Commercial kitchens and wash-up rooms need a wall-mount faucet that serves two or three basins from one place. Staff work it all day with wet hands, mix hot and cold by feel, push the spout from basin to basin, and hang pots and buckets on it. It hangs on two threaded supply pipes that stand out of the wall, whose spacing varies from building to building. Nothing else holds it up.

Old pipework carries grit. A caretaker must be able to renew whatever wears with ordinary hand tools, without taking the faucet off the wall. A handle must stay where it is left, and so must the spout.

We expect to sell 20,000 a year. This is a middle-priced product: cost matters, but a long life and a bright, easily wiped surface matter as much.

| Subject | Target or limit |
|---|---|
| Reach, spout pivot to outlet | 305 ± 5 mm |
| Outlet above supply line | at least 90 mm |
| Highest point above supply line | at most 190 mm |
| Width over the handles, any setting | at most 350 mm |
| Spout swing | at least 180° |
| Supply pipes | 1/2-14 NPT male, 190.5 to 215.9 mm apart |
| Outlet thread, for standard fittings | 55/64-27 male |
| Flow | at most 8.3 L/min at 4.1 bar |
| Water | up to 8.6 bar, 4 to 60 °C |
| Proof pressure, no lasting deformation | 34.5 bar |
| Handle, shut to fully open, for life | 90 ± 10° |
| Force at the handle's end to shut at 8.6 bar | at most 22 N |
| Rough use | 150 N on a handle's end; 62 N hung from the outlet |
| Lead in wetted metal | at most 0.25% |
| Mass | at most 2.7 kg |

# The design

**What the brief comes down to**

Three loads govern. A 62 N weight at 305 mm puts 62 × 0.305 = 18.9 Nm on the spout's pivot. A 150 N hand on a 56.5 mm lever puts 8.5 Nm on a valve stem. Proof pressure puts 3.45 N on every square millimetre of wetted wall. Grit and repair on the wall decide the kind of valve.

**1. A rigid bridge on eccentric couplings**

The supplies vary by 25.4 mm. Sliding inlets would follow them, but need two moving seals under full pressure. I fix the body's inlets at 203.2 mm and put a coupling on each pipe, with its neck 6.35 mm off the pipe's axis. Two couplings then cover 203.2 ± 12.7 mm, which is exactly the range. At middle spacings the body can sit up to 6.35 mm higher or lower, so I check heights with that added.

A union nut joins each neck to the body. It presses a collar on the neck's end against a flat EPDM gasket, and stands 1 mm clear of the body so that a weeping gasket can be taken up. The 18 mm neck lies about 22 mm deep in the nut, which carries the bending. Where the neck leaves the nut, each of the two takes half of 62 N × 344 mm, or 10.7 Nm. On a section of 18 mm outside and 11 mm inside that is 22 MPa.

**2. Compression valves with a steep thread**

Ceramic discs would hold a 90° turn for life, but grit scores them and the spare is a whole cartridge. A rubber washer on a screwed-in seat tolerates grit, and both come out through the top of the tower. But the turn changes as the washer wears, which the brief does not allow.

An ordinary 1.5 mm thread lifts only 0.38 mm in a quarter turn, less than the 0.4 mm by which the shut washer is squeezed. I use a two-start 5/8-8 stub Acme thread: 6.35 mm of lead, 1.59 mm of lift in 90°. Two starts keep the thread half as deep as one start of that lead. The lead angle is 7.7°, so friction in thread and packing has to hold the setting.

The tightest place in the open valve is between the washer screw's head and the seat's mouth, with at least π/4 × (10.5² − 8²) = 36 mm². At 7.6 L/min the water moves there at no more than 3.5 m/s, a velocity pressure of 0.06 bar, so the aerator sets the flow.

Hot has a right-hand thread and cold a left-hand one. Both levers point outward when shut and forward when open. The stem's shoulder meets the bonnet's ceiling as the open stop. Past shut, the stem can follow a worn washer down by 1.2 mm, until its cup lands on the seat's flange.

**3. A spout that clears the levers**

The open handle's screw reaches 96 mm above the supply line. With the knee 88 mm up, a level arm would strike the levers. Rising at 13°, it passes about 6 mm over the screw heads. At 20° the top would reach about 194 mm and break the height limit.

The tube is C260 brass, 19 mm across with a 1.5 mm wall. At its foot 18.9 Nm gives 56 MPa on a section modulus of 335 mm³. A 1 mm wall would see 78 MPa, about where brass softened by brazing yields.

**4. The pivot's bearings reach down into the body**

A spigot brazed to the tube turns in the swivel nut on two split acetal bushes, whose bearing lengths are 20.6 mm apart. Each carries 18.9 Nm / 20.6 mm = 920 N, or 16 MPa. With both in the 13 mm that the nut stands above the body, their bearing lengths would be less than 6 mm apart and carry over 3 kN each. Two greased O-rings between the bushes, squeezed 15%, seal the joint, and their drag has to hold the spout. The bushes' cones take weight and lift. The valves are upstream, so these seals see pressure only while water runs.

**5. One cast body, tapped rather than threaded outside**

A body brazed up from blocks and tubes has several joints to leak and polish. At 20,000 a year a gravity die pays, with one sand core for the waterways. The die parts on the body's middle plane, with 1.5° of draft and 1.5 mm of stock on the machined faces. The front wall is 3.25 mm thick. Its widest flat, 25.6 mm across, sees 0.75 × 3.45 × 12.8² / 3.25² = 40 MPa at proof pressure, against about 150 MPa at yield for the C87850 silicon brass that I cast it in. The usual CC754S and CW617N can hold 2.5% of lead, ten times the limit. C87850, the C69300 of the wetted forged and turned pieces, and the C260 of the tube and backing washers each hold at most 0.1%.

The body is 236 mm long and awkward to swing in a lathe. So all its ports are tapped while it is milled, and the nuts and bonnets carry the male threads.

**6. Processes for the other pieces**

| Piece | Material and process | What it asks of the shape |
|---|---|---|
| Couplings | C69300, hot-forged, turned on two axes | draft, round corners |
| Bonnets, nuts | C69300 where wetted, else C360; turned from hexagon bar | thread reliefs, bevels |
| Stems, seats, collars, spigot, tip, shell | C69300, turned from bar | run-outs, lead-ins |
| Spout tube | bent over a mandrel, stress-relieved, ends reamed | bends of 1.5 diameters or more |
| Levers | zinc, die-cast with their splines | draft, cored blade |
| Index discs, bushes | ABS and acetal, injection-moulded | simple open shapes |
| Gaskets, rubber washers | EPDM, die-cut | stock thickness |
| Backing washers | C260 brass, stamped from strip | stock thickness |
| Packing | EPDM, pressed in a mould | bevelled edges |

Visible brass and zinc are polished and chromed; threads and seats are masked. The lever's 20 splines let it be reset in 18° steps.

**7. Bought parts**

O-rings, M4 × 12 stainless screws, a 16 mm wire snap ring, and a regular-size aerator insert rated at 7.6 L/min.

**Assembly**

1. Screw both seats into the body with an 8 mm hexagon key.
2. Fix a washer to each stem and run the stem into its bonnet from below. Add packing, backing washer, packing nut and O-ring.
3. Screw the bonnets into the towers, hot on the left.
4. Braze spigot and tip to the tube; polish and plate. Fit the upper bush, O-rings, swivel nut, lower bush, snap ring and the nut's seal, then the aerator.
5. Screw the swivel nut into the body.
6. With the valves shut, fit levers, discs and screws.
7. Slide a union nut on each coupling. Put an O-ring on each collar and screw it in with thread lock. Lay in the gaskets, join the couplings to the body and pressure-test.

On site, the couplings are taken off the body again and screwed on the pipes first. The body is then set on both collars and the nuts are wound in by turns.

**Check against the brief**

| Target | Verdict |
|---|---|
| Reach | met, 304.8 mm |
| Outlet height | met, 104 mm at the shell's lower edge; 98 mm with the body at its lowest |
| Highest point | met, 160 mm; 166 mm with the body at its highest |
| Width | met, 316 mm with both levers shut |
| Swing | met, about 99° each way before the wall |
| Supply pipes | met at nominal sizes only, with nothing to spare at either end of the range, so the couplings' offset must grow to cover tolerances; 15.5 mm of taper thread |
| Outlet thread | met, 55/64-27 male, 4.5 mm long |
| Flow | to be tested; insert rated 7.6 L/min |
| Water | to be tested; EPDM and acetal suit 60 °C |
| Proof pressure | to be tested; 40 MPa worked out for the widest flat |
| Quarter turn for life | missed; 90° at nominal sizes only |
| Shutting force | to be tested; estimate 19 N |
| 150 N on a handle | to be tested; 74 MPa of shear in the stem's neck, or 148 MPa of bending if pushed down |
| 62 N on the outlet | not shown; 56 MPa in the tube, against about 78 MPa at yield, and as much at the spigot's upper seal groove; notches and fatigue have to be worked out and tested |
| Lead | met by the grades chosen, at most 0.1% in wetted brass |
| Mass | met, 2.39 kg |
| Handle and spout stay put | not shown; drag of valves and swivel seals has to be measured |
| Repair on the wall | met for valves, swivel and aerator, with spanners, screwdriver and 8 mm key; the union gaskets, which don't rub, need the body off |
| Cost, long life | not shown; the price at 20,000 a year has to be worked out, and wear tested |

**Weak spots**

- Washer thickness and machined lengths scatter the turn by about 20°. Wear can add up to 68°, which brings the lever's tip within about 7 mm of the wall until it is reset on its splines. Before release, the compression valves must give way to quarter-turn ceramic cartridges with fixed stops, each above a grit strainer that also lifts out through the tower. Their fit in the tower, the strainer's mesh, the shutting force and the strength of stem and stops under 150 N on the lever have to be worked out and tested, and the spare will cost more. The model still has the compression valves and no strainers.
- A heavy hand can drive the seat's crown 1.6 mm into a new 3 mm washer, about all that the rubber will stand. The cartridges have to do away with this washer.
- C87850 and C69300 cut less freely than leaded brass. Casting, forging and cutting have still to be proved in them.
- The aerator shell is only 0.76 mm thick at the inner end of its thread. Its 24 mm band must run on to there, which leaves 1.1 mm.

design.py (build123d, millimetres) builds the pieces and their assembly, and ends with product, the parts list, where each made piece names the folder of its shop programs. Its other words: bodies: what moves as one, the first standing still; joins: how the copies of a body hold; joints: a tree, each at 0 in the pose drawn; holds_by: the pair that keeps a setting, or hand, or load; flexible: thin and springy; stops: copies that meet at the end of a range; order: each copy with the way it comes from, and how far; show: about six seconds of the product at work; stands: false if it is held, hung or bolted down; mounted: what a wall, door or bench holds; yearly: how many are made in a year; spec: the ratings, loads, sizes and flows of such a product.

FILE: design.py
"""Wall-mount mixing faucet: two quarter-turn compression valves and a 12 in swing spout."""
import functools
from math import acos, atan, cos, degrees, pi, radians, sin, tan

from build123d import *


edge, play, braze_gap = 0.5, 0.1, 0.1  # chamfer on turned ends, running clearance, brazing gap
cord, seal_gap = 2, 1.7  # O-ring cord, and the gap that squeezes it 15%; fitted with silicone grease
gasket_t, gasket_squeezed = 2, 1.6  # flat EPDM seals, squeezed 20%
screw_d, screw_pitch, screw_length, screw_head_d, screw_head_h, screw_clear = 4, 0.7, 12, 8, 3.1, 4.5  # ISO 7045 M4x12

# Body, from the spout's axis, level with the inlets
# It is too long to be threaded on the lathe, so its ports are tapped and the three nuts carry the male threads
valve_x = 203.2 / 2
body_depth, edge_depth, body_draft = 29, 5, 1.5
tower_z, pedestal_z, stock = 40.5, 19.5, 1.5
boss_d, boss_y = 31.5, 24
# Half outlines, as x, z and how far the rounded edge falls in toward the flat front
underside = [(0, -10.5, 2.5), (58, -10.5, 2.5), (76, -11.5, 3), (89, -14.5, 3.5), (101.5, -16.5, 4),
             (113.5, -11.5, 4), (118, 0, 3), (117.5, 20, 1.5), (116.5, tower_z + stock, 0.5)]
saddle = [(87, tower_z + stock, 0.5), (86.3, 33, 0.8), (83, 25, 1.2), (77, 18.5, 1.5), (69, 13.5, 1.5), (58, 10.8, 1.5),
          (45, 9.7, 1.5), (32, 9.6, 1.5), (22, 11, 2), (16.7, 14.5, 3), (14.4, pedestal_z + stock, 4)]
# Cored waterways: the bridge with its valve chambers, and under each partition an inlet chamber
core_depth, core_round, chamber_r, chamber_top, chamber_back, partition_z, partition_top = 22.5, 3, 12.8, 9, 8, 14, 13
passage = [(85.5, -7), (85.5, 6), (91, partition_top), (113.8, partition_top), (113.3, 28), (89, 28), (85.5, 22), (79, 15.5),
           (70.5, 10.3), (58.5, 7.3), (45, 6.3), (22, 7), (13, 11)]
print_d, port_print_d, inlet_core_d, seat_core_d, seat_pad_d, seat_face_d = 17, 20, 12, 11, 17, 19

# Valve seat, from the partition's face; its thread is bedded in sealant
seat_thread, seat_pitch, seat_length, seat_relief_d, seat_relief = 14, 1, 6, 12.5, 1.5
seat_d, seat_flange, seat_height, crown_d, crown_r = 18, 2.3, 4.5, 14.5, 0.9
seat_bore, seat_bore_depth, seat_key = 10.5, 4, 8

# Bonnet and packing nut, from the tower's top
bonnet_af, collar_d, collar_h, bonnet_hex_top, bonnet_bevel = 32, 29, 3.5, 11.5, 1.8
bonnet_h, bonnet_top_d, bonnet_dome_r = 20.5, 19, 11
gland_af, gland_hex_z, gland_top, gland_bevel = 18, 23, 27, 0.8
gland_thread, gland_pitch, gland_thread_z, gland_relief, gland_nose_d = 16, 1, 15.5, 1.5, 14.5
bonnet_thread, bonnet_pitch, bonnet_length, bonnet_tapped, bonnet_neck_d, bonnet_neck = 22, 1.5, 11, 16, 19.6, 2.8
thread_top, relief_d, ceiling, box_floor, box_d, gland_depth = 3, 16.6, 8, 10, 15, 8
packing_h, packing_squeeze, packing_bevel, backing_t = 3, 0.4, 0.8, 0.8  # the bevels leave the rubber room to flow
bonnet_seal_d = bonnet_neck_d + 2 * seal_gap

# Lever and index disc, from the lever's top face, which stands at lever_z with the valve shut
lever_z, hub_d, hub_h, pad_w, pad_reach = 89, 20.4, 14, 9.5, 10.7
lever_length, blade_root, blade_tip, blade_root_h, blade_h = 56.5, 9.5, 6.6, 13, 16.5
blade_belly, belly_r, nose_r = 32, 60, 13
tail, tail_w, tail_h, tail_rake = 17.5, 7, 12, 1.3
lever_draft, lever_corner, lever_round = 2, 1, 0.8
lever_web, pocket_roof, pocket_w, pockets = 2.5, 5, 2.5, ((8, 46), (-14.5, -8))
index_d, index_rim, index_h, index_dome_r, index_top_d, index_recess_d, index_seat = 18.6, 1.4, 3, 16, 10, 9, 2

# Stem, from the floor of its washer cup; heights in the body hold with the valve shut
stem_d, turn = 11, 90
# 5/8-8 stub Acme, two starts, right hand for hot and left for cold; friction in thread and packing keeps it set
stem_thread, stem_pitch, starts, flank, backlash, root_clearance = 25.4 * 5 / 8, 25.4 / 8, 2, 14.5, 0.08, 0.3
lead = stem_pitch * starts
lift = lead * turn / 360
thread_mean, thread_minor = stem_thread - 0.3 * stem_pitch, stem_thread - 0.6 * stem_pitch
thread_root, thread_crest = thread_minor - root_clearance, stem_thread + root_clearance
washer_d, washer_t, washer_squeeze, washer_nip = 15, 3, 0.4, 0.3  # squeezed by the seat when shut, nipped by its screw
overtravel = 1.2  # follow-up past shut for the washer's wear, until the cup's lip lands on the seat's flange
cup_d, foot_h, stem_neck_d, stem_thread_from, stem_thread_to = 17, 3, 13.4, 8.5, 21
cup_depth = washer_t - washer_squeeze + seat_height - seat_flange - overtravel
splines, module, spline_flank, spline_backlash, spline_length, spline_neck, pilot_d = 20, 0.5, 25, 0.05, 7, 5, 8.5
spline_d = 10.6  # stub teeth, which the packing slips over
socket_minor, socket_play, socket_draft, socket_mouth_d = 9.3, 0.06, 1.5, 12  # the lever's cast splines; the play is on each flank
tap_depth, tap_drill_d, tap_drill_depth = 10.5, 3.3, 13
stem_z = partition_z + seat_height - washer_squeeze + washer_t
stem_shoulder = tower_z + ceiling - lift - stem_z
stem_top = lever_z - lever_web - stem_z
spline_z = stem_top - spline_length

# Swivel, at its heights in the body. The spigot turns in the nut, on two split acetal bushes whose cones take weight and lift
swivel_af, swivel_hex_h, swivel_bevel, swivel_h, swivel_top_d, swivel_dome_r = 28, 7.5, 1, 13, 20.5, 6.2
swivel_thread, swivel_pitch, swivel_length, swivel_tapped, swivel_neck_d, swivel_neck, swivel_tail_d = 24, 1, 9.5, 12, 22, 2.1, 21
nut_cord, nut_seal_d, swivel_bore, swivel_mouth_d, cone_angle = 1.5, 24.5, 18, 19.4, 30  # the upper cone leads the O-rings in
bush_h, bush_head_d, bush_rim, bush_slit, upper_bush_z, lower_bush_z, end_play = 6, 19.2, 0.8, 1.5, 29, 1, 0.3
journal_d, land_d, spigot_end, spigot_bore, lap, seal_places, seal_groove = 16, 17.6, -2.5, 10, 6, (12, 18), 2.7
wire, ring_groove_r, ring_gap = 1.6, 0.9, 3  # snap ring and its groove, DIN 7993 A16
ring_z = lower_bush_z - wire / 2

# Spout, reaching along -y
reach, slope, knee_z, knee_r, bend_r = 304.8, 13, 88, 35, 28.5
tube_d, tube_end, tip_flare, tip_bead_r = 19, 4, 3.5, 5
tube_wall, tube_z = 1.5, 30.5  # a heavy wall, since brazing softens the tube's foot
shell_d, shell_end_d, shell_band, shell_h = 24, 21.5, 3, 14.5
aerator_thread, aerator_pitch, tip_thread, tip_bore, shell_bore, shell_tapped = 21.83, 25.4 / 27, 4.5, 12.5, 20.9, 6  # 55/64-27 UNS
insert_d, insert_h, insert_flange_d, insert_flange, insert_collar_d, aerator_washer_bore = 18.5, 8, 20.5, 3, 13.5, 15.5  # regular size
jet_d, jet_circle = 3, 8
tube_pilot_d = tube_d - 2 * tube_wall - braze_gap
tip_end = tip_flare + tip_thread
riser = knee_z - tube_z - knee_r * tan(radians(45 - slope / 2))
drop = bend_r + tube_end + tip_flare + shell_h
run = (reach - knee_r * (1 - sin(radians(slope))) - drop * sin(radians(slope))) / cos(radians(slope)) - bend_r

# Inlets: the coupling from the wall, the nut and the collar from the body
wall_y, eccentric = 60, 6.35
flange_d, flange_rim, flange_foot_d, flange_top_d, flange_h, flange_dome_r = 51, 2.5, 44, 41, 5, 3.5
coupling_af, coupling_hex_top, coupling_corner, coupling_round, forge_draft = 36, 15, 3, 1.5, 4
cone_foot_d, cone_top_d, coupling_h, neck_root_d = 29, 26, 20.5, 22.5
union_af, union_y, union_hex_h, union_bevel, union_h, union_top_d, union_dome_r = 34, 25, 11, 1.5, 14, 26, 6
# 1/2-14 NPT (ASME B1.20.1), root and crests tapered 1:16 from the mouth; a pipe goes in 13.6, or 17.2 if small and clocked a turn on
pipe_thread, pipe_pitch, pipe_taper, pipe_length, pipe_depth, pipe_relief_d = 21.22, 25.4 / 14, 1 / 16, 15.5, 18, 21.5
pipe_crest_d, pipe_flat, pipe_turns, pipe_run_out = pipe_thread - 2 * 0.8 * pipe_pitch, 0.07, 10, 16.5  # 0.8 pitch high, 60 degrees
# The nut presses a collar on the neck against a gasket of 90 Shore, and stays clear of the body for taking up
union_thread, union_pitch, union_tapped, union_depth, union_relief_d, union_relief = 24, 1.5, 10.5, 13, 21.8, 2
neck_d, inlet_bore, union_collar_d, union_collar_h, union_gasket_d, union_gasket_bore = 18, 11, 22.3, 4, 22, 14
collar_shank, collar_tapped = 8, 10  # the seat's thread size and key, but left-hand, so that the nut's drag tightens the collar
collar_neck_d, collar_neck, collar_cord, collar_seal_d = 12, 2.1, 1.5, 14.5  # an O-ring, squeezed 17%, seals the collar in the coupling
collar_y = boss_y - union_depth + gasket_squeezed + union_collar_h
neck_end = wall_y - collar_y

hot_open, cold_open, hexagon_angle, swing = 50, 58, 30, -5
shut_angle = {1: 180, -1: 0}  # by the hand of the thread

upright = (Align.CENTER, Align.CENTER, Align.MIN)


def half(*points):
    """Half section through (diameter, z) points; a third number is the radius of the arc that leads to the point."""
    with BuildSketch(Plane.XZ, mode=Mode.PRIVATE) as section:
        with BuildLine():
            for a, b in zip(points, points[1:] + points[:1]):
                ends = (a[0] / 2, a[1]), (b[0] / 2, b[1])
                RadiusArc(*ends, -b[2]) if len(b) > 2 else Line(*ends)
        make_face()
    return section.sketch


def corners(af):
    return af / cos(radians(30))


def hexagon(af):
    """Hexagon bar."""
    with BuildPart(mode=Mode.PRIVATE) as bar:
        with BuildSketch():
            RegularPolygon(af / 2, 6, major_radius=False)
        extrude(amount=50, both=True)
    return bar.part


def flat_ring(outer, inner, thickness):
    with BuildPart(mode=Mode.PRIVATE) as ring:
        with BuildSketch():
            Circle(outer / 2)
            Circle(inner / 2, mode=Mode.SUBTRACT)
        extrude(amount=thickness)
    return ring.part


def spline_points(root_d, tip_d, clear=0.0):
    """Outline of the involute splines, grown by clear on each flank."""
    pitch_r = splines * module / 2

    def involute(r):
        angle = acos(min(pitch_r * cos(radians(spline_flank)) / r, 1))
        return tan(angle) - angle

    side = [(r, (pi * module / 2 - spline_backlash) / (2 * pitch_r) + involute(pitch_r) - involute(r) + clear / r) for r in (root_d / 2, pitch_r, tip_d / 2)]
    tooth = [(r, -a) for r, a in side] + side[::-1]
    return [(r * cos(a + 2 * pi * k / splines), r * sin(a + 2 * pi * k / splines)) for k in range(splines) for r, a in tooth]


def groove_width(d, floor):
    """Width of the Acme groove at diameter d, when its floor lies at diameter floor."""
    return stem_pitch / 2 + backlash + (d - thread_mean) * tan(radians(flank)) * (1 if floor < thread_mean else -1)


def acme_grooves(floor, hand, phase, start, end):
    """The thread's grooves between two heights, turn by turn. One of them crosses +x at the height phase."""
    mouth = 2 * thread_mean - floor
    with BuildPart(mode=Mode.PRIVATE) as one_turn:
        sides = [(d, way * groove_width(d, floor) / 2) for d, way in ((floor, -1), (mouth, -1), (mouth, 1), (floor, 1))]
        sweep(half(*sides), Edge.make_helix(lead, lead, thread_mean / 2, lefthand=hand < 0), is_frenet=True)
    heights = [phase % stem_pitch + k * stem_pitch for k in range(-10, 10)]
    span = Pos(0, 0, start) * Box(collar_d, collar_d, end - start, align=upright, mode=Mode.PRIVATE)
    turns = [Pos(0, 0, z) * one_turn.part for z in heights if start - lead - stem_pitch / 2 < z < end + stem_pitch / 2]
    return [solid for groove in turns if (inside := groove & span) for solid in inside.solids()]


def body_section(y, fall):
    """The body's outline at y: drafted from the parting, and fallen in by a share of the edge's rounding."""
    draft = y * tan(radians(body_draft))

    def moved(line):
        for k, (x, z, rounding) in enumerate(line):
            before, after = line[max(k - 1, 0)], line[min(k + 1, len(line) - 1)]
            inward = Vector(before[1] - after[1], after[0] - before[0]).normalized() * (draft + fall * rounding)
            if z in (tower_z + stock, pedestal_z + stock):
                yield x + inward.X, z - draft - fall * edge
            else:
                yield x + inward.X, z + (inward.length if z == underside[0][1] else inward.Y)

    below, above = list(moved(underside)), list(moved(saddle))
    with BuildSketch(Plane.XZ.offset(-y), mode=Mode.PRIVATE) as section:
        with BuildLine():
            Line(below[0], below[1])
            Spline(*below[1:5], tangents=((1, 0), (1, 0)))
            Spline(*below[4:7], tangents=((1, 0), (0, 1)))
            Spline(*below[6:], tangents=((0, 1), (-0.05, 1)))
            Line(below[-1], above[0])
            Spline(*above)
            Line(above[-1], (0, above[-1][1]))
            mirror(about=Plane.YZ)
        make_face()
    return section.sketch


@functools.cache
def body_outside():
    """The casting's skin, parted at y = 0, with stock on the towers, the pedestal and the inlets."""
    side = body_depth / 2 - edge_depth
    with BuildPart(mode=Mode.PRIVATE) as skin:
        loft([body_section(0, 0), body_section(side, 0)])
        loft([body_section(side + edge_depth * sin(radians(a)), 1 - cos(radians(a))) for a in (0, 20, 40, 60, 80, 90)])
        mirror(about=Plane.XZ)
        with BuildSketch(Plane.XZ.offset(-side)):
            with Locations((-valve_x, 0), (valve_x, 0)):
                Circle(boss_d / 2)
        extrude(amount=side - boss_y - stock, taper=body_draft)
    return skin.part


@functools.cache
def waterways():
    """The sand core, without its prints."""
    with BuildPart(mode=Mode.PRIVATE) as core:
        with BuildSketch(Plane.XZ) as section:
            Polygon(*passage, *[(-x, z) for x, z in passage[::-1]], align=None)
            fillet(section.vertices(), core_round + 1)
        extrude(amount=core_depth / 2, both=True, taper=body_draft)
        with BuildSketch(Plane.XZ, mode=Mode.PRIVATE) as chambers:
            with Locations((-valve_x, 0), (valve_x, 0)):
                Circle(chamber_r)
            split(bisect_by=Plane.XZ.offset(-chamber_top))
            fillet(chambers.vertices().group_by(Axis.Y)[-1], core_round + 1)
        for depth in (core_depth / 2, -chamber_back):
            extrude(chambers.sketch, depth, taper=body_draft)
        fillet([e for face in core.faces().filter_by(Plane.XZ) for e in face.edges()], core_round)
        with Locations((-valve_x, 0, partition_top - edge), (valve_x, 0, partition_top - edge)):
            Cylinder(seat_pad_d / 2, partition_z + stock - partition_top + edge, align=upright, mode=Mode.SUBTRACT)  # pad for the seat
        with Locations((-valve_x, 0, 0), (valve_x, 0, 0)):
            Cylinder(seat_core_d / 2, partition_z + 2 * stock, align=upright)
        with Locations(*[Plane((x, chamber_back - 1, 0), z_dir=(0, 1, 0)) for x in (-valve_x, valve_x)]):
            Cylinder(inlet_core_d / 2, boss_y - union_depth + stock - chamber_back + 1, align=upright)
    return core.part


def make_body():
    with BuildPart() as body:
        add(body_outside())
        split(bisect_by=Plane.XY.offset(tower_z), keep=Keep.BOTTOM)
        split(bisect_by=Plane.XZ.offset(-boss_y))
        with Locations((0, 0, pedestal_z)):
            Cylinder(body_depth, 2 * stock, align=upright, mode=Mode.SUBTRACT)
        add(waterways(), mode=Mode.SUBTRACT)
        with Locations((0, 0, pedestal_z)):
            CounterSinkHole(nut_seal_d / 2, nut_seal_d / 2 + edge, swivel_neck, 90)
            CounterBoreHole((swivel_thread - swivel_pitch) / 2, swivel_thread / 2, swivel_tapped, swivel_tapped + 2 * swivel_pitch)
        with Locations((-valve_x, 0, tower_z), (valve_x, 0, tower_z)):
            CounterSinkHole(bonnet_seal_d / 2, bonnet_seal_d / 2 + edge, bonnet_neck, 90)  # leads the O-ring in
            Hole(bonnet_thread / 2, bonnet_tapped)
            CounterBoreHole(seat_thread / 2, seat_face_d / 2, tower_z - partition_z, tower_z - chamber_top + 2)
            Hole((bonnet_thread - bonnet_pitch) / 2, bonnet_tapped + 2 * bonnet_pitch)
        with Locations(*[Plane((x, boss_y, 0), z_dir=(0, 1, 0)) for x in (-valve_x, valve_x)]):
            CounterSinkHole(union_thread / 2, union_thread / 2 + edge, union_tapped, 90)
            Hole((union_thread - union_pitch) / 2, union_depth)
    return body.part


@functools.cache
def coupling_forging():
    """Flange, hexagon, cone and the root of the neck, which stay as forged."""
    slant = tan(radians(forge_draft))
    with BuildPart(mode=Mode.PRIVATE) as forging:
        Cone(flange_d / 2, flange_d / 2 - flange_rim * slant, flange_rim, align=upright)
        fillet(forging.faces().sort_by(Axis.Z)[-1].edges(), coupling_round)
        revolve(half((0, flange_rim), (flange_foot_d, flange_rim), (flange_top_d, flange_h, flange_dome_r), (0, flange_h)), Axis.Z)
        with BuildSketch(Plane.XY.offset(flange_h)) as flats:
            RegularPolygon(coupling_af / 2, 6, major_radius=False)
            fillet(flats.vertices(), coupling_corner)
        extrude(amount=coupling_hex_top - flange_h, taper=forge_draft)
        fillet(forging.faces().sort_by(Axis.Z)[-1].edges(), coupling_round)
        revolve(half((0, coupling_hex_top), (cone_foot_d, coupling_hex_top), (cone_top_d, coupling_h), (0, coupling_h)), Axis.Z)
        with Locations((-eccentric, 0, flange_h)):
            Cone(neck_root_d / 2 + (coupling_h - flange_h) * slant, neck_root_d / 2, coupling_h - flange_h, align=upright)
    return forging.part


def coupling_blank():
    with BuildPart(mode=Mode.PRIVATE) as coupling:
        add(coupling_forging())
        with Locations((-eccentric, 0, coupling_h)):
            Cylinder(neck_d / 2, neck_end - coupling_h, align=upright)
        chamfer(coupling.faces().sort_by(Axis.Z)[-1].edges(), edge)
        with Locations((-eccentric, 0, neck_end)):
            CounterSinkHole(collar_seal_d / 2, collar_seal_d / 2 + edge, collar_neck, 90)  # leads the O-ring in
            CounterBoreHole((seat_thread - seat_pitch) / 2, seat_thread / 2, collar_tapped, collar_tapped + 2 * seat_pitch)
            Hole(inlet_bore / 2, neck_end - pipe_depth + 1)
        Cone(pipe_crest_d / 2, (pipe_crest_d - pipe_length * pipe_taper) / 2, pipe_length, align=upright, mode=Mode.SUBTRACT)
        Cone(pipe_thread / 2 + edge, 0, pipe_thread / 2 + edge, align=upright, mode=Mode.SUBTRACT)  # countersink
        with Locations((0, 0, pipe_length)):
            Cylinder(pipe_relief_d / 2, pipe_depth - pipe_length, align=upright, mode=Mode.SUBTRACT)
    return coupling.part


def make_coupling():
    start, height = pipe_run_out - pipe_turns * pipe_pitch, (pipe_thread - pipe_crest_d + play) / 2
    root, width = pipe_thread - start * pipe_taper, pipe_flat + 2 * height * tan(radians(30))
    with BuildPart() as coupling:
        add(coupling_blank())
        groove = half((root, start - pipe_flat / 2), (root, start + pipe_flat / 2), (root - 2 * height, start + width / 2), (root - 2 * height, start - width / 2))
        helix = Edge.make_helix(pipe_pitch, pipe_turns * pipe_pitch, root / 2, (0, 0, start), angle=-degrees(atan(pipe_taper / 2)))
        sweep(groove, helix, is_frenet=True, mode=Mode.SUBTRACT)  # the pipe thread, which runs out in the relief
    return coupling.part


def make_union_nut():
    face, tips, nose = union_af - 2 * edge, corners(union_af), collar_y - union_y
    with BuildPart() as nut:
        revolve(half((0, nose), (union_thread - 4 * edge, nose), (union_thread, nose + 2 * edge), (union_thread, -union_relief),
                     (union_relief_d, -union_relief), (union_relief_d, 0), (face, 0), (tips, union_bevel), (tips, union_hex_h - union_bevel),
                     (face, union_hex_h), (union_top_d, union_h, union_dome_r), (0, union_h)), Axis.Z)
        add(hexagon(union_af), mode=Mode.INTERSECT)
        with Locations((0, 0, union_h)):
            CounterSinkHole(neck_d / 2 + play, neck_d / 2 + play + edge, counter_sink_angle=90)
    return nut.part


def make_union_collar():
    with BuildPart() as collar:
        revolve(half((0, -union_collar_h), (union_collar_d - 2 * edge, -union_collar_h), (union_collar_d, edge - union_collar_h), (union_collar_d, 0),
                     (collar_neck_d, 0), (collar_neck_d, collar_neck), (seat_thread, collar_neck), (seat_thread, collar_shank - edge),
                     (seat_thread - 2 * edge, collar_shank), (0, collar_shank)), Axis.Z)
        add(hexagon(seat_key), mode=Mode.SUBTRACT)
    return collar.part


def make_union_gasket():
    return flat_ring(union_gasket_d, union_gasket_bore, gasket_t)


def make_snap_ring():
    with BuildPart() as ring:
        with BuildSketch(Plane.XZ):
            with Locations((journal_d / 2, 0)):
                Circle(wire / 2)
        revolve(axis=Axis.Z, revolution_arc=360 - degrees(2 * ring_gap / journal_d))
    return ring.part


def make_o_ring(bore, thickness=cord):
    with BuildPart() as ring:
        Torus((bore + thickness) / 2, thickness / 2)
    return ring.part


def make_seat():
    with BuildPart() as seat:
        revolve(half((0, -seat_length), (seat_thread - 2 * edge, -seat_length), (seat_thread, edge - seat_length), (seat_thread, -seat_relief),
                     (seat_relief_d, -seat_relief), (seat_relief_d, 0), (seat_d, 0), (seat_d, seat_flange - edge), (seat_d - 2 * edge, seat_flange),
                     (crown_d, seat_flange), (crown_d, seat_height), (0, seat_height)), Axis.Z)
        with Locations((0, 0, seat_height)):
            Hole(seat_bore / 2, seat_bore_depth)
        fillet(seat.faces().sort_by(Axis.Z)[-1].edges(), crown_r)
        add(hexagon(seat_key), mode=Mode.SUBTRACT)  # for an 8 mm seat wrench
    return seat.part

@functools.cache
def bonnet_blank():
    tips = corners(bonnet_af)
    with BuildPart(mode=Mode.PRIVATE) as bonnet:
        revolve(half((0, -bonnet_length), (bonnet_thread - 4 * edge, -bonnet_length), (bonnet_thread, 2 * edge - bonnet_length),
                     (bonnet_thread, -bonnet_neck), (bonnet_neck_d, -bonnet_neck), (bonnet_neck_d, 0), (collar_d, 0), (collar_d, collar_h),
                     (tips, collar_h + bonnet_bevel), (tips, bonnet_hex_top - bonnet_bevel), (collar_d + edge, bonnet_hex_top),
                     (bonnet_top_d, bonnet_h, bonnet_dome_r), (0, bonnet_h)), Axis.Z)
        add(hexagon(bonnet_af), mode=Mode.INTERSECT)
        with Locations((0, 0, bonnet_h)):
            CounterBoreHole(box_d / 2, gland_thread / 2, gland_depth, bonnet_h - box_floor)
            Hole((stem_d + play) / 2)
        with Locations(Plane.YX.offset(bonnet_length)):
            Hole(thread_minor / 2, bonnet_length + ceiling)
        with Locations((0, 0, thread_top)):
            add(flat_ring(relief_d, stem_d, ceiling - thread_top), mode=Mode.SUBTRACT)
    return bonnet.part


def bonnet_phase(hand):
    """The height at which a groove of the bonnet's thread crosses +x, with the valve shut."""
    return stem_z - tower_z + stem_pitch / 2 + hand * lead * (hexagon_angle - shut_angle[hand]) / 360


def make_bonnet(hand):
    with BuildPart() as bonnet:
        add(bonnet_blank())
        for groove in acme_grooves(thread_crest, hand, bonnet_phase(hand), -bonnet_length - 1, thread_top + 1):
            add(groove, mode=Mode.SUBTRACT)
    return bonnet.part

@functools.cache
def stem_blank():
    cup_bore, neck_z = washer_d + 2 * play, spline_z - spline_neck
    with BuildPart(mode=Mode.PRIVATE) as stem:
        revolve(half((0, 0), (cup_bore, 0), (cup_bore, -cup_depth), (cup_d, -cup_depth), (cup_d, foot_h), (stem_neck_d, foot_h),
                     (stem_neck_d, stem_thread_from), (stem_thread, stem_thread_from), (stem_thread, stem_thread_to - 2 * edge),
                     (stem_neck_d, stem_thread_to), (stem_neck_d, stem_shoulder), (stem_d, stem_shoulder), (stem_d, neck_z - edge),
                     (stem_d - 2 * edge, neck_z), (pilot_d, neck_z), (pilot_d, spline_z), (spline_d, spline_z),
                     (spline_d, stem_top - (spline_d - pilot_d) / 2), (pilot_d, stem_top), (0, stem_top)), Axis.Z)
        with Locations(Plane.XY.offset(stem_top), Plane.YX):
            CounterBoreHole(tap_drill_d / 2, screw_d / 2, tap_depth, tap_drill_depth)
    return stem.part


def make_stem(hand):
    with BuildPart() as stem:
        add(stem_blank())
        with BuildSketch(Plane.XY.offset(spline_z)):
            Circle(stem_d)
            Polygon(*spline_points((splines - 2.5) * module, stem_d), align=None, mode=Mode.SUBTRACT)
        extrude(amount=spline_length, mode=Mode.SUBTRACT)
        for groove in acme_grooves(thread_root, hand, 0, stem_thread_from - 1, stem_thread_to + 1):
            add(groove, mode=Mode.SUBTRACT)
    return stem.part


def make_seat_washer():
    return flat_ring(washer_d, screw_d, washer_t)


def make_packing():
    with BuildPart() as packing:
        add(flat_ring(box_d, stem_d - 2 * play, packing_h))
        chamfer(packing.edges().filter_by(GeomType.CIRCLE), packing_bevel)
    return packing.part


def make_backing_washer():
    return flat_ring(box_d - 2 * play, stem_d + 2 * play, backing_t)


def make_packing_nut():
    nose, relief_z = box_floor + packing_h - packing_squeeze + backing_t, gland_hex_z - gland_relief
    face, tips = gland_af - edge, corners(gland_af)
    with BuildPart() as nut:
        revolve(half((0, nose), (gland_nose_d, nose), (gland_nose_d, gland_thread_z - edge), (gland_thread, gland_thread_z),
                     (gland_thread, relief_z), (gland_nose_d, relief_z), (gland_nose_d, gland_hex_z), (face, gland_hex_z),
                     (tips, gland_hex_z + gland_bevel), (tips, gland_top - gland_bevel), (face, gland_top), (0, gland_top)), Axis.Z)
        add(hexagon(gland_af), mode=Mode.INTERSECT)
        Hole(stem_d / 2 + play)
    return nut.part


def make_lever():
    inside, outside, mouth_z = hub_d / 2 - edge, hub_d / 2 + edge, -lever_web - spline_length - 2 * edge
    with BuildPart() as lever:
        with BuildSketch() as plan:
            Polygon((-tail, -tail_w / 2), (0, -blade_root / 2), (lever_length, -blade_tip / 2),
                    (lever_length, blade_tip / 2), (0, blade_root / 2), (-tail, tail_w / 2), align=None)
            Circle(hub_d / 2)
            Rectangle(pad_w, 2 * pad_reach)
            fillet(plan.vertices(), lever_corner)
        extrude(amount=-blade_h - 1, taper=lever_draft)
        fillet(lever.faces().sort_by(Axis.Z)[-1].edges(), lever_round)
        with BuildSketch(Plane.XZ) as side:
            Polygon((-tail - 0.3, 1), (tail_rake - tail, -tail_h), (-outside, -tail_h), (-inside, -hub_h), (inside, -hub_h), (outside, -blade_root_h),
                    (blade_belly, -blade_h), (lever_length + play, -blade_h), (lever_length + play, 1), align=None)
            fillet(side.vertices().group_by(Axis.Y)[0].sort_by(Axis.X)[1], nose_r)
            fillet(side.vertices().group_by(Axis.Y)[0].sort_by(Axis.X)[0], belly_r)
        extrude(amount=hub_d, both=True, mode=Mode.INTERSECT)
        with BuildSketch(Plane.XY.offset(-pocket_roof)):  # blade and tail are cored from below
            for start, end in pockets:
                SlotCenterPoint(((start + end) / 2, 0), (end - pocket_w / 2, 0), pocket_w)
        extrude(amount=-blade_h, taper=-lever_draft, mode=Mode.SUBTRACT)
        fillet(lever.edges().filter_by(Plane.XY).filter_by_position(Axis.Z, -pocket_roof - play, play - pocket_roof), edge)
        for z in (-lever_web, mouth_z):
            spread = 1 - (z + lever_web) * tan(radians(socket_draft)) / (socket_minor / 2)
            with BuildSketch(Plane.XY.offset(z)):
                Polygon(*[(x * spread, y * spread) for x, y in spline_points(socket_minor, spline_d + 2 * play, socket_play)], align=None)
        loft(ruled=True, mode=Mode.SUBTRACT)
        revolve(half((0, -hub_h), (socket_mouth_d, -hub_h), (socket_mouth_d - edge, mouth_z), (pilot_d, mouth_z + 3 * edge), (0, mouth_z + 3 * edge)),
                Axis.Z, mode=Mode.SUBTRACT)  # leads the stem in
        Hole(screw_clear / 2)
    return lever.part


def make_index():
    with BuildPart() as index:
        revolve(half((screw_clear, 0), (index_d, 0), (index_d - 2 * play, index_rim), (index_top_d, index_h, index_dome_r), (index_recess_d, index_h),
                     (index_recess_d - 2 * play, index_seat), (screw_clear, index_seat)), Axis.Z)
        fillet(index.edges().filter_by_position(Axis.Z, index_seat - play, index_seat + play).filter_by(GeomType.CIRCLE).sort_by(SortBy.RADIUS)[-1], 0.4)
    return index.part


def make_screw():
    with BuildPart() as screw:
        revolve(half((0, -screw_length), (screw_d, -screw_length), (screw_d, 0), (screw_head_d, 0), (screw_head_d, screw_head_h / 2),
                     (0, screw_head_h, 6.4)), Axis.Z)
        with BuildSketch(Plane.XY.offset(screw_head_h)):  # cross recess
            Rectangle(4.4, 1)
            Rectangle(1, 4.4)
        extrude(amount=-2.2, mode=Mode.SUBTRACT)
    return screw.part


def spout_path():
    """The tube's centre line, from its foot."""
    with BuildLine(Plane.YZ, mode=Mode.PRIVATE) as path:
        up = Line((0, 0), (0, riser))
        knee = JernArc(up @ 1, up % 1, knee_r, 90 - slope)
        arm = Line(knee @ 1, knee @ 1 + (knee % 1) * run)
        nose = JernArc(arm @ 1, arm % 1, bend_r, 90)
        Line(nose @ 1, nose @ 1 + (nose % 1) * tube_end)
    return path.wire()


def make_spout_tube():
    with BuildPart() as tube:
        with BuildSketch():
            Circle(tube_d / 2)
            Circle(tube_d / 2 - tube_wall, mode=Mode.SUBTRACT)
        sweep(path=spout_path())
    return tube.part


def cone_drop(d):
    """How far a swivel cone has come in from the back of its bush, where it is d across."""
    return bush_rim + (bush_head_d - d) / 2 / tan(radians(cone_angle))


def make_spigot():
    top, land_top, land_foot = tube_z + lap, upper_bush_z - bush_h - play, lower_bush_z + bush_h + play
    with BuildPart() as spigot:
        revolve(half((0, spigot_end), (journal_d - 2 * edge, spigot_end), (journal_d, spigot_end + 2 * edge), (journal_d, land_foot),
                     (land_d - 2 * edge, land_foot), (land_d, land_foot + 2 * edge), (land_d, land_top), (journal_d, land_top),
                     (journal_d, upper_bush_z), (tube_d, upper_bush_z), (tube_d, tube_z), (tube_pilot_d, tube_z),
                     (tube_pilot_d, top - edge), (tube_pilot_d - 2 * edge, top), (0, top)), Axis.Z)
        with Locations(*[(0, 0, z - seal_groove / 2) for z in seal_places]):
            add(flat_ring(swivel_bore, swivel_bore - 2 * seal_gap, seal_groove), mode=Mode.SUBTRACT)
        with Locations((0, 0, ring_z)):
            Torus((journal_d - wire) / 2 + ring_groove_r, ring_groove_r, mode=Mode.SUBTRACT)
        Hole(spigot_bore / 2)
    return spigot.part


def make_swivel_bush():
    sleeve_d = swivel_bore - play
    with BuildPart() as bush:
        revolve(half((journal_d, 0), (bush_head_d, 0), (bush_head_d, bush_rim), (sleeve_d, cone_drop(sleeve_d)), (sleeve_d, bush_h - edge),
                     (sleeve_d - edge, bush_h), (journal_d, bush_h)), Axis.Z)
        with Locations((0, -journal_d / 2, 0)):
            Box(bush_slit, journal_d, bush_h, align=upright, mode=Mode.SUBTRACT)
    return bush.part


def make_swivel_nut():
    face, tips = swivel_af - 2 * play, corners(swivel_af)
    upper, lower = upper_bush_z - pedestal_z, lower_bush_z + end_play - pedestal_z
    end = lower + cone_drop(swivel_mouth_d)
    with BuildPart() as nut:
        revolve(half((swivel_mouth_d, end), (swivel_tail_d, end), (swivel_tail_d, -swivel_length - 1), (swivel_thread, edge - swivel_length),
                     (swivel_thread, -swivel_neck), (swivel_neck_d, -swivel_neck), (swivel_neck_d, 0), (face, 0), (tips, swivel_bevel),
                     (tips, swivel_hex_h - swivel_bevel), (face, swivel_hex_h), (swivel_top_d, swivel_h, swivel_dome_r), (swivel_mouth_d, swivel_h),
                     (swivel_mouth_d, upper - cone_drop(swivel_mouth_d)), (swivel_bore, upper - cone_drop(swivel_bore)),
                     (swivel_bore, lower + cone_drop(swivel_bore))), Axis.Z)
        add(hexagon(swivel_af), mode=Mode.INTERSECT)
    return nut.part


def make_spout_tip():
    with BuildPart() as tip:
        revolve(half((0, -tube_end), (tube_pilot_d - 2 * edge, -tube_end), (tube_pilot_d, edge - tube_end), (tube_pilot_d, 0), (tube_d, 0),
                     (aerator_thread, tip_flare - edge, tip_bead_r), (aerator_thread, tip_end - edge), (aerator_thread - 2 * edge, tip_end), (0, tip_end)), Axis.Z)
        Hole(tip_bore / 2)
    return tip.part


def make_aerator_shell():
    with BuildPart() as shell:
        revolve(half((0, 0), (shell_d, 0), (shell_d, shell_band), (shell_end_d, shell_h), (0, shell_h)), Axis.Z)
        chamfer([e for face in shell.faces().filter_by(Plane.XY) for e in face.edges()], edge / 2)
        with Locations(Plane.YX):
            CounterBoreHole(shell_bore / 2, aerator_thread / 2, shell_tapped, tip_thread + gasket_squeezed + insert_flange)
        Hole(insert_d / 2 + play)
    return shell.part


def make_aerator_washer():
    return flat_ring(insert_flange_d, aerator_washer_bore, gasket_t)


def make_aerator_insert():
    with BuildPart() as insert:
        revolve(half((0, -gasket_squeezed), (insert_collar_d, -gasket_squeezed), (insert_collar_d, 0), (insert_flange_d, 0),
                     (insert_flange_d, insert_flange), (insert_d, insert_flange), (insert_d, insert_h), (0, insert_h)), Axis.Z)
        Hole(jet_d / 2)
        with PolarLocations(jet_circle / 2, 6):
            Hole(jet_d / 2)
    return insert.part


# Where the pieces stand
level = Pos(0, 0, flange_d / 2)
towers = [level * Pos(x, 0, 0) for x in (-valve_x, valve_x)]
stems = [tower * Pos(0, 0, lift * angle / turn) * Rot(0, 0, shut_angle[hand] + hand * angle)
         for tower, hand, angle in zip(towers, (1, -1), (hot_open, cold_open))]
bonnets = [tower * Pos(0, 0, tower_z) * Rot(0, 0, hexagon_angle) for tower in towers]
inlets = [tower * Rot(-90, 0, 0) for tower in towers]
pipes = [tower * Pos(eccentric, wall_y, 0) * Rot(90, 0, 0) for tower in towers]
spout = level * Rot(0, 0, swing)
outlet = spout * Pos(0, 0, tube_z) * Pos(spout_path() @ 1) * Rot(180 - slope, 0, 0)

if __name__ == "__main__":
    coupling, union_nut, union_collar, seat = make_coupling(), make_union_nut(), make_union_collar(), make_seat()
    lever, index, screw, packing_nut, bush = make_lever(), make_index(), make_screw(), make_packing_nut(), make_swivel_bush()
    assembly = Compound(children=[
        level * make_body(),  # Body-1
        *[at * coupling for at in pipes],  # Coupling
        *[at * Pos(0, 0, union_y) * union_nut for at in inlets],  # Union nut
        *[at * Pos(0, 0, collar_y) * union_collar for at in inlets],  # Union collar
        *[at * Pos(0, 0, collar_y + collar_neck / 2) * make_o_ring(collar_neck_d, collar_cord) for at in inlets],  # Collar seal
        *[at * Pos(0, 0, boss_y - union_depth - (gasket_t - gasket_squeezed) / 2) * make_union_gasket() for at in inlets],  # Union gasket
        *[at * Pos(0, 0, partition_z) * seat for at in towers],  # Seat
        bonnets[0] * make_bonnet(1),  # Hot bonnet-1
        bonnets[1] * make_bonnet(-1),  # Cold bonnet-1
        *[at * Pos(0, 0, -bonnet_neck / 2) * make_o_ring(19.5) for at in bonnets],  # Bonnet seal
        stems[0] * Pos(0, 0, stem_z) * make_stem(1),  # Hot stem-1
        stems[1] * Pos(0, 0, stem_z) * make_stem(-1),  # Cold stem-1
        *[at * Pos(0, 0, stem_z - washer_t) * make_seat_washer() for at in stems],  # Seat washer
        *[at * Pos(0, 0, stem_z - washer_t + washer_nip) * Rot(180, 0, 0) * screw for at in stems],  # Washer screw
        *[at * Pos(0, 0, box_floor - packing_squeeze / 2) * make_packing() for at in bonnets],  # Packing
        *[at * Pos(0, 0, box_floor + packing_h - packing_squeeze) * make_backing_washer() for at in bonnets],  # Backing washer
        *[at * packing_nut for at in bonnets],  # Packing nut
        *[at * Pos(0, 0, lever_z) * lever for at in stems],  # Lever
        stems[0] * Pos(0, 0, lever_z) * index,  # Hot index-1
        stems[1] * Pos(0, 0, lever_z) * index,  # Cold index-1
        *[at * Pos(0, 0, lever_z + index_seat) * screw for at in stems],  # Handle screw
        spout * Pos(0, 0, tube_z) * make_spout_tube(),  # Spout tube-1
        spout * make_spigot(),  # Spigot-1
        *[spout * Pos(0, 0, z) * make_o_ring(14.5) for z in seal_places],  # Swivel seal
        *[spout * at * bush for at in (Pos(0, 0, upper_bush_z) * Rot(0, 180, 0), Pos(0, 0, lower_bush_z))],  # Swivel bush
        spout * Pos(0, 0, ring_z) * make_snap_ring(),  # Snap ring-1
        level * Pos(0, 0, pedestal_z - swivel_neck / 2) * make_o_ring(swivel_neck_d, nut_cord),  # Swivel nut seal-1
        level * Pos(0, 0, pedestal_z) * Rot(0, 0, hexagon_angle) * make_swivel_nut(),  # Swivel nut-1
        outlet * make_spout_tip(),  # Spout tip-1
        outlet * Pos(0, 0, tip_end - (gasket_t - gasket_squeezed) / 2) * make_aerator_washer(),  # Aerator washer-1
        outlet * Pos(0, 0, tip_end + gasket_squeezed) * make_aerator_insert(),  # Aerator insert-1
        outlet * Pos(0, 0, tip_flare) * make_aerator_shell(),  # Aerator shell-1
    ])

wetted = {"material": "brass C69300", "finish": "chrome"}
dry = {"material": "brass C360", "finish": "chrome"}
rubber = {"material": "rubber EPDM", "finish": "black rubber"}
left_hand = {"left": True}
stainless_screw = {"bought": "ISO7045 M4x12", "material": "stainless steel 304", "finish": "stainless steel"}  # bought with a patch of thread lock


def thread(male, d, pitch, start, end, x=0):
    return {"male": male, "d": d, "pitch": pitch, "from": [x, 0, start], "to": [x, 0, end]}


bonnet_threads = [thread(True, bonnet_thread, bonnet_pitch, -bonnet_length, -bonnet_neck), thread(False, gland_thread, gland_pitch, bonnet_h - gland_depth, bonnet_h)]


def valve_steps(side, k, hand):
    up, down = [0, 0, 1], [0, 0, -1]
    return [
        {"group": f"{side} valve", "steps": [
            {"put": [f"{side} stem-1"]},
            {"put": [f"Seat washer-{k}"], "from": down, "travel": 10},
            {"put": [f"Washer screw-{k}"], "from": down, "travel": 20},
            {"put": [f"{side} bonnet-1"], "path": [[0, 0, 2.5 * lead], [0, 0, 50]], "lead": hand * lead, "at": place(towers[k - 1])},
            *[{"put": [f"{name}-{k}"], "from": up, "travel": 45} for name in ("Packing", "Backing washer", "Packing nut")],
            {"put": [f"Bonnet seal-{k}"], "from": down, "travel": 30}]},
        {"put": [f"@{side} valve"], "from": up, "travel": 35}]


def inlet_steps(k):
    front, back = [0, -1, 0], [0, 1, 0]
    return [
        {"group": f"inlet {k}", "steps": [
            {"put": [f"Coupling-{k}"]},
            {"put": [f"Union nut-{k}"], "from": front, "travel": 30},
            {"group": f"collar {k}", "steps": [{"put": [f"Union collar-{k}"]}, {"put": [f"Collar seal-{k}"], "from": back, "travel": 15}]},
            {"put": [f"@collar {k}"], "from": front, "travel": 15}]},
        {"put": [f"@inlet {k}"], "from": back, "travel": 25}]


def both(name):
    return [f"{name}-1", f"{name}-2"]


def place(at, z=0):
    return list((at * Pos(0, 0, z)).position)


stream = list(outlet.z_axis.direction)
shut = {"hot": -hot_open, "cold": -cold_open}
full = {name: angle + turn for name, angle in shut.items()}
product = {
    "name": "Wall-mount faucet with swing spout",
    "yearly": 20000,
    "pieces": {
        "Body": {"folder": "body", "material": "brass C87850", "finish": "chrome", "threads": [
            thread(False, swivel_thread, swivel_pitch, pedestal_z - swivel_tapped, pedestal_z - swivel_neck),
            *[{"male": False, "d": union_thread, "pitch": union_pitch, "from": [x, boss_y, 0], "to": [x, boss_y - union_tapped, 0]} for x in (-valve_x, valve_x)],
            *[thread(False, bonnet_thread, bonnet_pitch, tower_z - bonnet_tapped, tower_z - bonnet_neck, x) for x in (-valve_x, valve_x)],
            *[thread(False, seat_thread, seat_pitch, chamber_top, partition_z, x) for x in (-valve_x, valve_x)]]},
        "Coupling": {"folder": "coupling", **wetted, "threads": [
            thread(False, pipe_thread, pipe_pitch, 0, pipe_length),
            thread(False, seat_thread, seat_pitch, neck_end - collar_tapped, neck_end - collar_neck, -eccentric) | left_hand]},
        "Union nut": {"folder": "union_nut", **dry, "threads": [thread(True, union_thread, union_pitch, collar_y - union_y, -union_relief)]},
        "Union collar": {"folder": "union_collar", **wetted, "finish": "brass", "threads": [thread(True, seat_thread, seat_pitch, collar_neck, collar_shank) | left_hand]},
        "Collar seal": {"bought": "ORING 12x1.5", **rubber},
        "Union gasket": {"folder": "union_gasket", **rubber},
        "Seat": {"folder": "seat", **wetted, "finish": "brass", "threads": [thread(True, seat_thread, seat_pitch, -seat_length, -seat_relief)]},
        "Hot bonnet": {"folder": "hot_bonnet", **wetted, "threads": bonnet_threads},
        "Cold bonnet": {"folder": "cold_bonnet", **wetted, "threads": bonnet_threads},
        "Hot stem": {"folder": "hot_stem", **wetted},
        "Cold stem": {"folder": "cold_stem", **wetted},
        "Bonnet seal": {"bought": "ORING 19.5x2", **rubber},
        "Seat washer": {"folder": "seat_washer", **rubber},
        "Washer screw": stainless_screw,
        "Packing": {"folder": "packing", **rubber},
        "Backing washer": {"folder": "backing_washer", "material": "brass C260", "finish": "brass"},
        "Packing nut": {"folder": "packing_nut", **dry, "threads": [thread(True, gland_thread, gland_pitch, gland_thread_z, gland_hex_z - gland_relief)]},
        "Lever": {"folder": "lever", "material": "zinc", "finish": "chrome"},
        "Hot index": {"folder": "index", "material": "ABS", "finish": "#e0342c plastic"},
        "Cold index": {"folder": "index", "material": "ABS", "finish": "#2a3fa8 plastic"},
        "Handle screw": stainless_screw,
        "Spout tube": {"folder": "spout_tube", "material": "brass C260", "finish": "chrome"},
        "Spigot": {"folder": "spigot", **wetted},
        "Swivel seal": {"bought": "ORING 14.5x2", **rubber},
        "Swivel bush": {"folder": "swivel_bush", "material": "acetal (POM)", "finish": "white plastic", "flexible": True},
        "Snap ring": {"bought": "round wire snap ring DIN 7993 A16", "material": "stainless spring steel 301", "finish": "stainless steel", "flexible": True},
        "Swivel nut": {"folder": "swivel_nut", **wetted, "threads": [thread(True, swivel_thread, swivel_pitch, -swivel_length, -swivel_neck)]},
        "Swivel nut seal": {"bought": "ORING 22x1.5", **rubber},
        "Spout tip": {"folder": "spout_tip", **wetted, "threads": [thread(True, aerator_thread, aerator_pitch, tip_flare, tip_end)]},
        "Aerator washer": {"folder": "aerator_washer", **rubber},
        "Aerator insert": {"bought": "aerator insert, regular size, 7.6 L/min", "material": "acetal (POM)", "finish": "grey plastic", "grams": 3},
        "Aerator shell": {"folder": "aerator_shell", **wetted, "threads": [thread(False, aerator_thread, aerator_pitch, 0, shell_tapped)]}},
    "bodies": {
        "frame": ["Body-1"],
        "hot handle": ["Hot stem-1", "Seat washer-1", "Washer screw-1", "Lever-1", "Hot index-1", "Handle screw-1"],
        "cold handle": ["Cold stem-1", "Seat washer-2", "Washer screw-2", "Lever-2", "Cold index-1", "Handle screw-2"],
        "spout": ["Spout tube-1", "Spigot-1", *both("Swivel seal"), *both("Swivel bush"), "Snap ring-1",
                  "Spout tip-1", "Aerator washer-1", "Aerator insert-1", "Aerator shell-1"]},
    "joins": [
        ["Spigot-1", "Spout tube-1", "solder"], ["Spout tip-1", "Spout tube-1", "solder"],  # silver-brazed by torch
        ["Washer screw-1", "Hot stem-1", "glue"], ["Washer screw-2", "Cold stem-1", "glue"],  # removable thread lock, since the washer drags on its screw
        ["Union collar-1", "Coupling-1", "glue"], ["Union collar-2", "Coupling-2", "glue"],  # thread lock, which keeps the collar in when the nut is undone
        ["Swivel bush-1", "Spigot-1", "snap"], ["Snap ring-1", "Spigot-1", "snap"]],

    "joints": [
        {"name": "hot", "type": "screw", "on": "frame", "moves": "hot handle", "at": place(towers[0], tower_z), "axis": [0, 0, 1],
         "pitch": lead, "range": [shut["hot"], full["hot"]], "holds_by": ["Packing-1", "Hot stem-1"]},
        {"name": "cold", "type": "screw", "on": "frame", "moves": "cold handle", "at": place(towers[1], tower_z), "axis": [0, 0, -1],
         "pitch": -lead, "range": [shut["cold"], full["cold"]], "holds_by": ["Packing-2", "Cold stem-1"]},
        {"name": "swing", "type": "hinge", "on": "frame", "moves": "spout", "at": place(level, pedestal_z), "axis": [0, 0, 1],
         "holds_by": ["Swivel seal-1", "Swivel nut-1"]}],  # turns all round; once mounted, the wall stops it near 100 degrees each way
    "stops": [
        {"joint": "hot", "at": shut["hot"], "between": ["Seat washer-1", "Seat-1"]}, {"joint": "hot", "at": full["hot"], "between": ["Hot stem-1", "Hot bonnet-1"]},
        {"joint": "cold", "at": shut["cold"], "between": ["Seat washer-2", "Seat-2"]}, {"joint": "cold", "at": full["cold"], "between": ["Cold stem-1", "Cold bonnet-1"]}],

    "order": [
        {"put": ["Body-1"]},
        {"put": both("Seat"), "from": [0, 0, 1], "travel": 40},
        *valve_steps("Hot", 1, 1),
        *valve_steps("Cold", 2, -1),
        {"group": "spout", "steps": [
            {"put": ["Spout tube-1"]},
            {"put": ["Spigot-1"], "from": [0, 0, -1], "travel": 15},
            {"put": ["Spout tip-1"], "from": stream, "travel": 15},
            *[{"put": [name], "from": [0, 0, -1], "travel": 40}
              for name in ("Swivel bush-1", "Swivel seal-2", "Swivel seal-1", "Swivel nut-1", "Swivel bush-2", "Snap ring-1", "Swivel nut seal-1")],
            *[{"put": [name], "from": stream, "travel": 20} for name in ("Aerator washer-1", "Aerator insert-1", "Aerator shell-1")]]},
        {"put": ["@spout"], "from": [0, 0, 1], "travel": 30},
        *[{"put": names, "from": [0, 0, 1], "travel": 20} for names in (both("Lever"), ["Hot index-1", "Cold index-1"], both("Handle screw"))],
        {"put": both("Union gasket"), "from": [0, 1, 0], "travel": 20},
        *inlet_steps(1),
        *inlet_steps(2)],
    "show": [
        {"move": shut, "seconds": 0.7}, {"move": {"hot": full["hot"]}, "seconds": 0.8}, {"move": {"cold": full["cold"]}, "seconds": 0.8},
        {"move": {"swing": 90}, "seconds": 1.2}, {"move": {"swing": -80}, "seconds": 1.8}, {"move": {"swing": 0, "hot": 0, "cold": 0}, "seconds": 1}],
    "stands": False,
    "mounted": both("Coupling"),
    "spec": {
        "celsius": [4, 60],
        "grams": 2390,
        "mates": [["Coupling-1", "1/2 NPT"], ["Coupling-2", "1/2 NPT"]],  # the pipes that they take
        "loads": [{"in": "Body-1", "bar": 8.6}, {"joint": "hot", "newtons": 150}, {"joint": "cold", "newtons": 150},  # a hand's full force
                  {"on": "Spout tube-1", "newtons": 62, "way": [0, 0, -1], "at": place(outlet)}],  # 14 lb hung at the outlet
        "flows": [{"of": "water", "bar": 8.6, "in": place(pipe, 2), "out": place(outlet, tip_flare + shell_h - 1),
                   "open": {**shut, name: full[name]}, "shut": shut, "bore": 5.6} for name, pipe in zip(("hot", "cold"), pipes)]}}
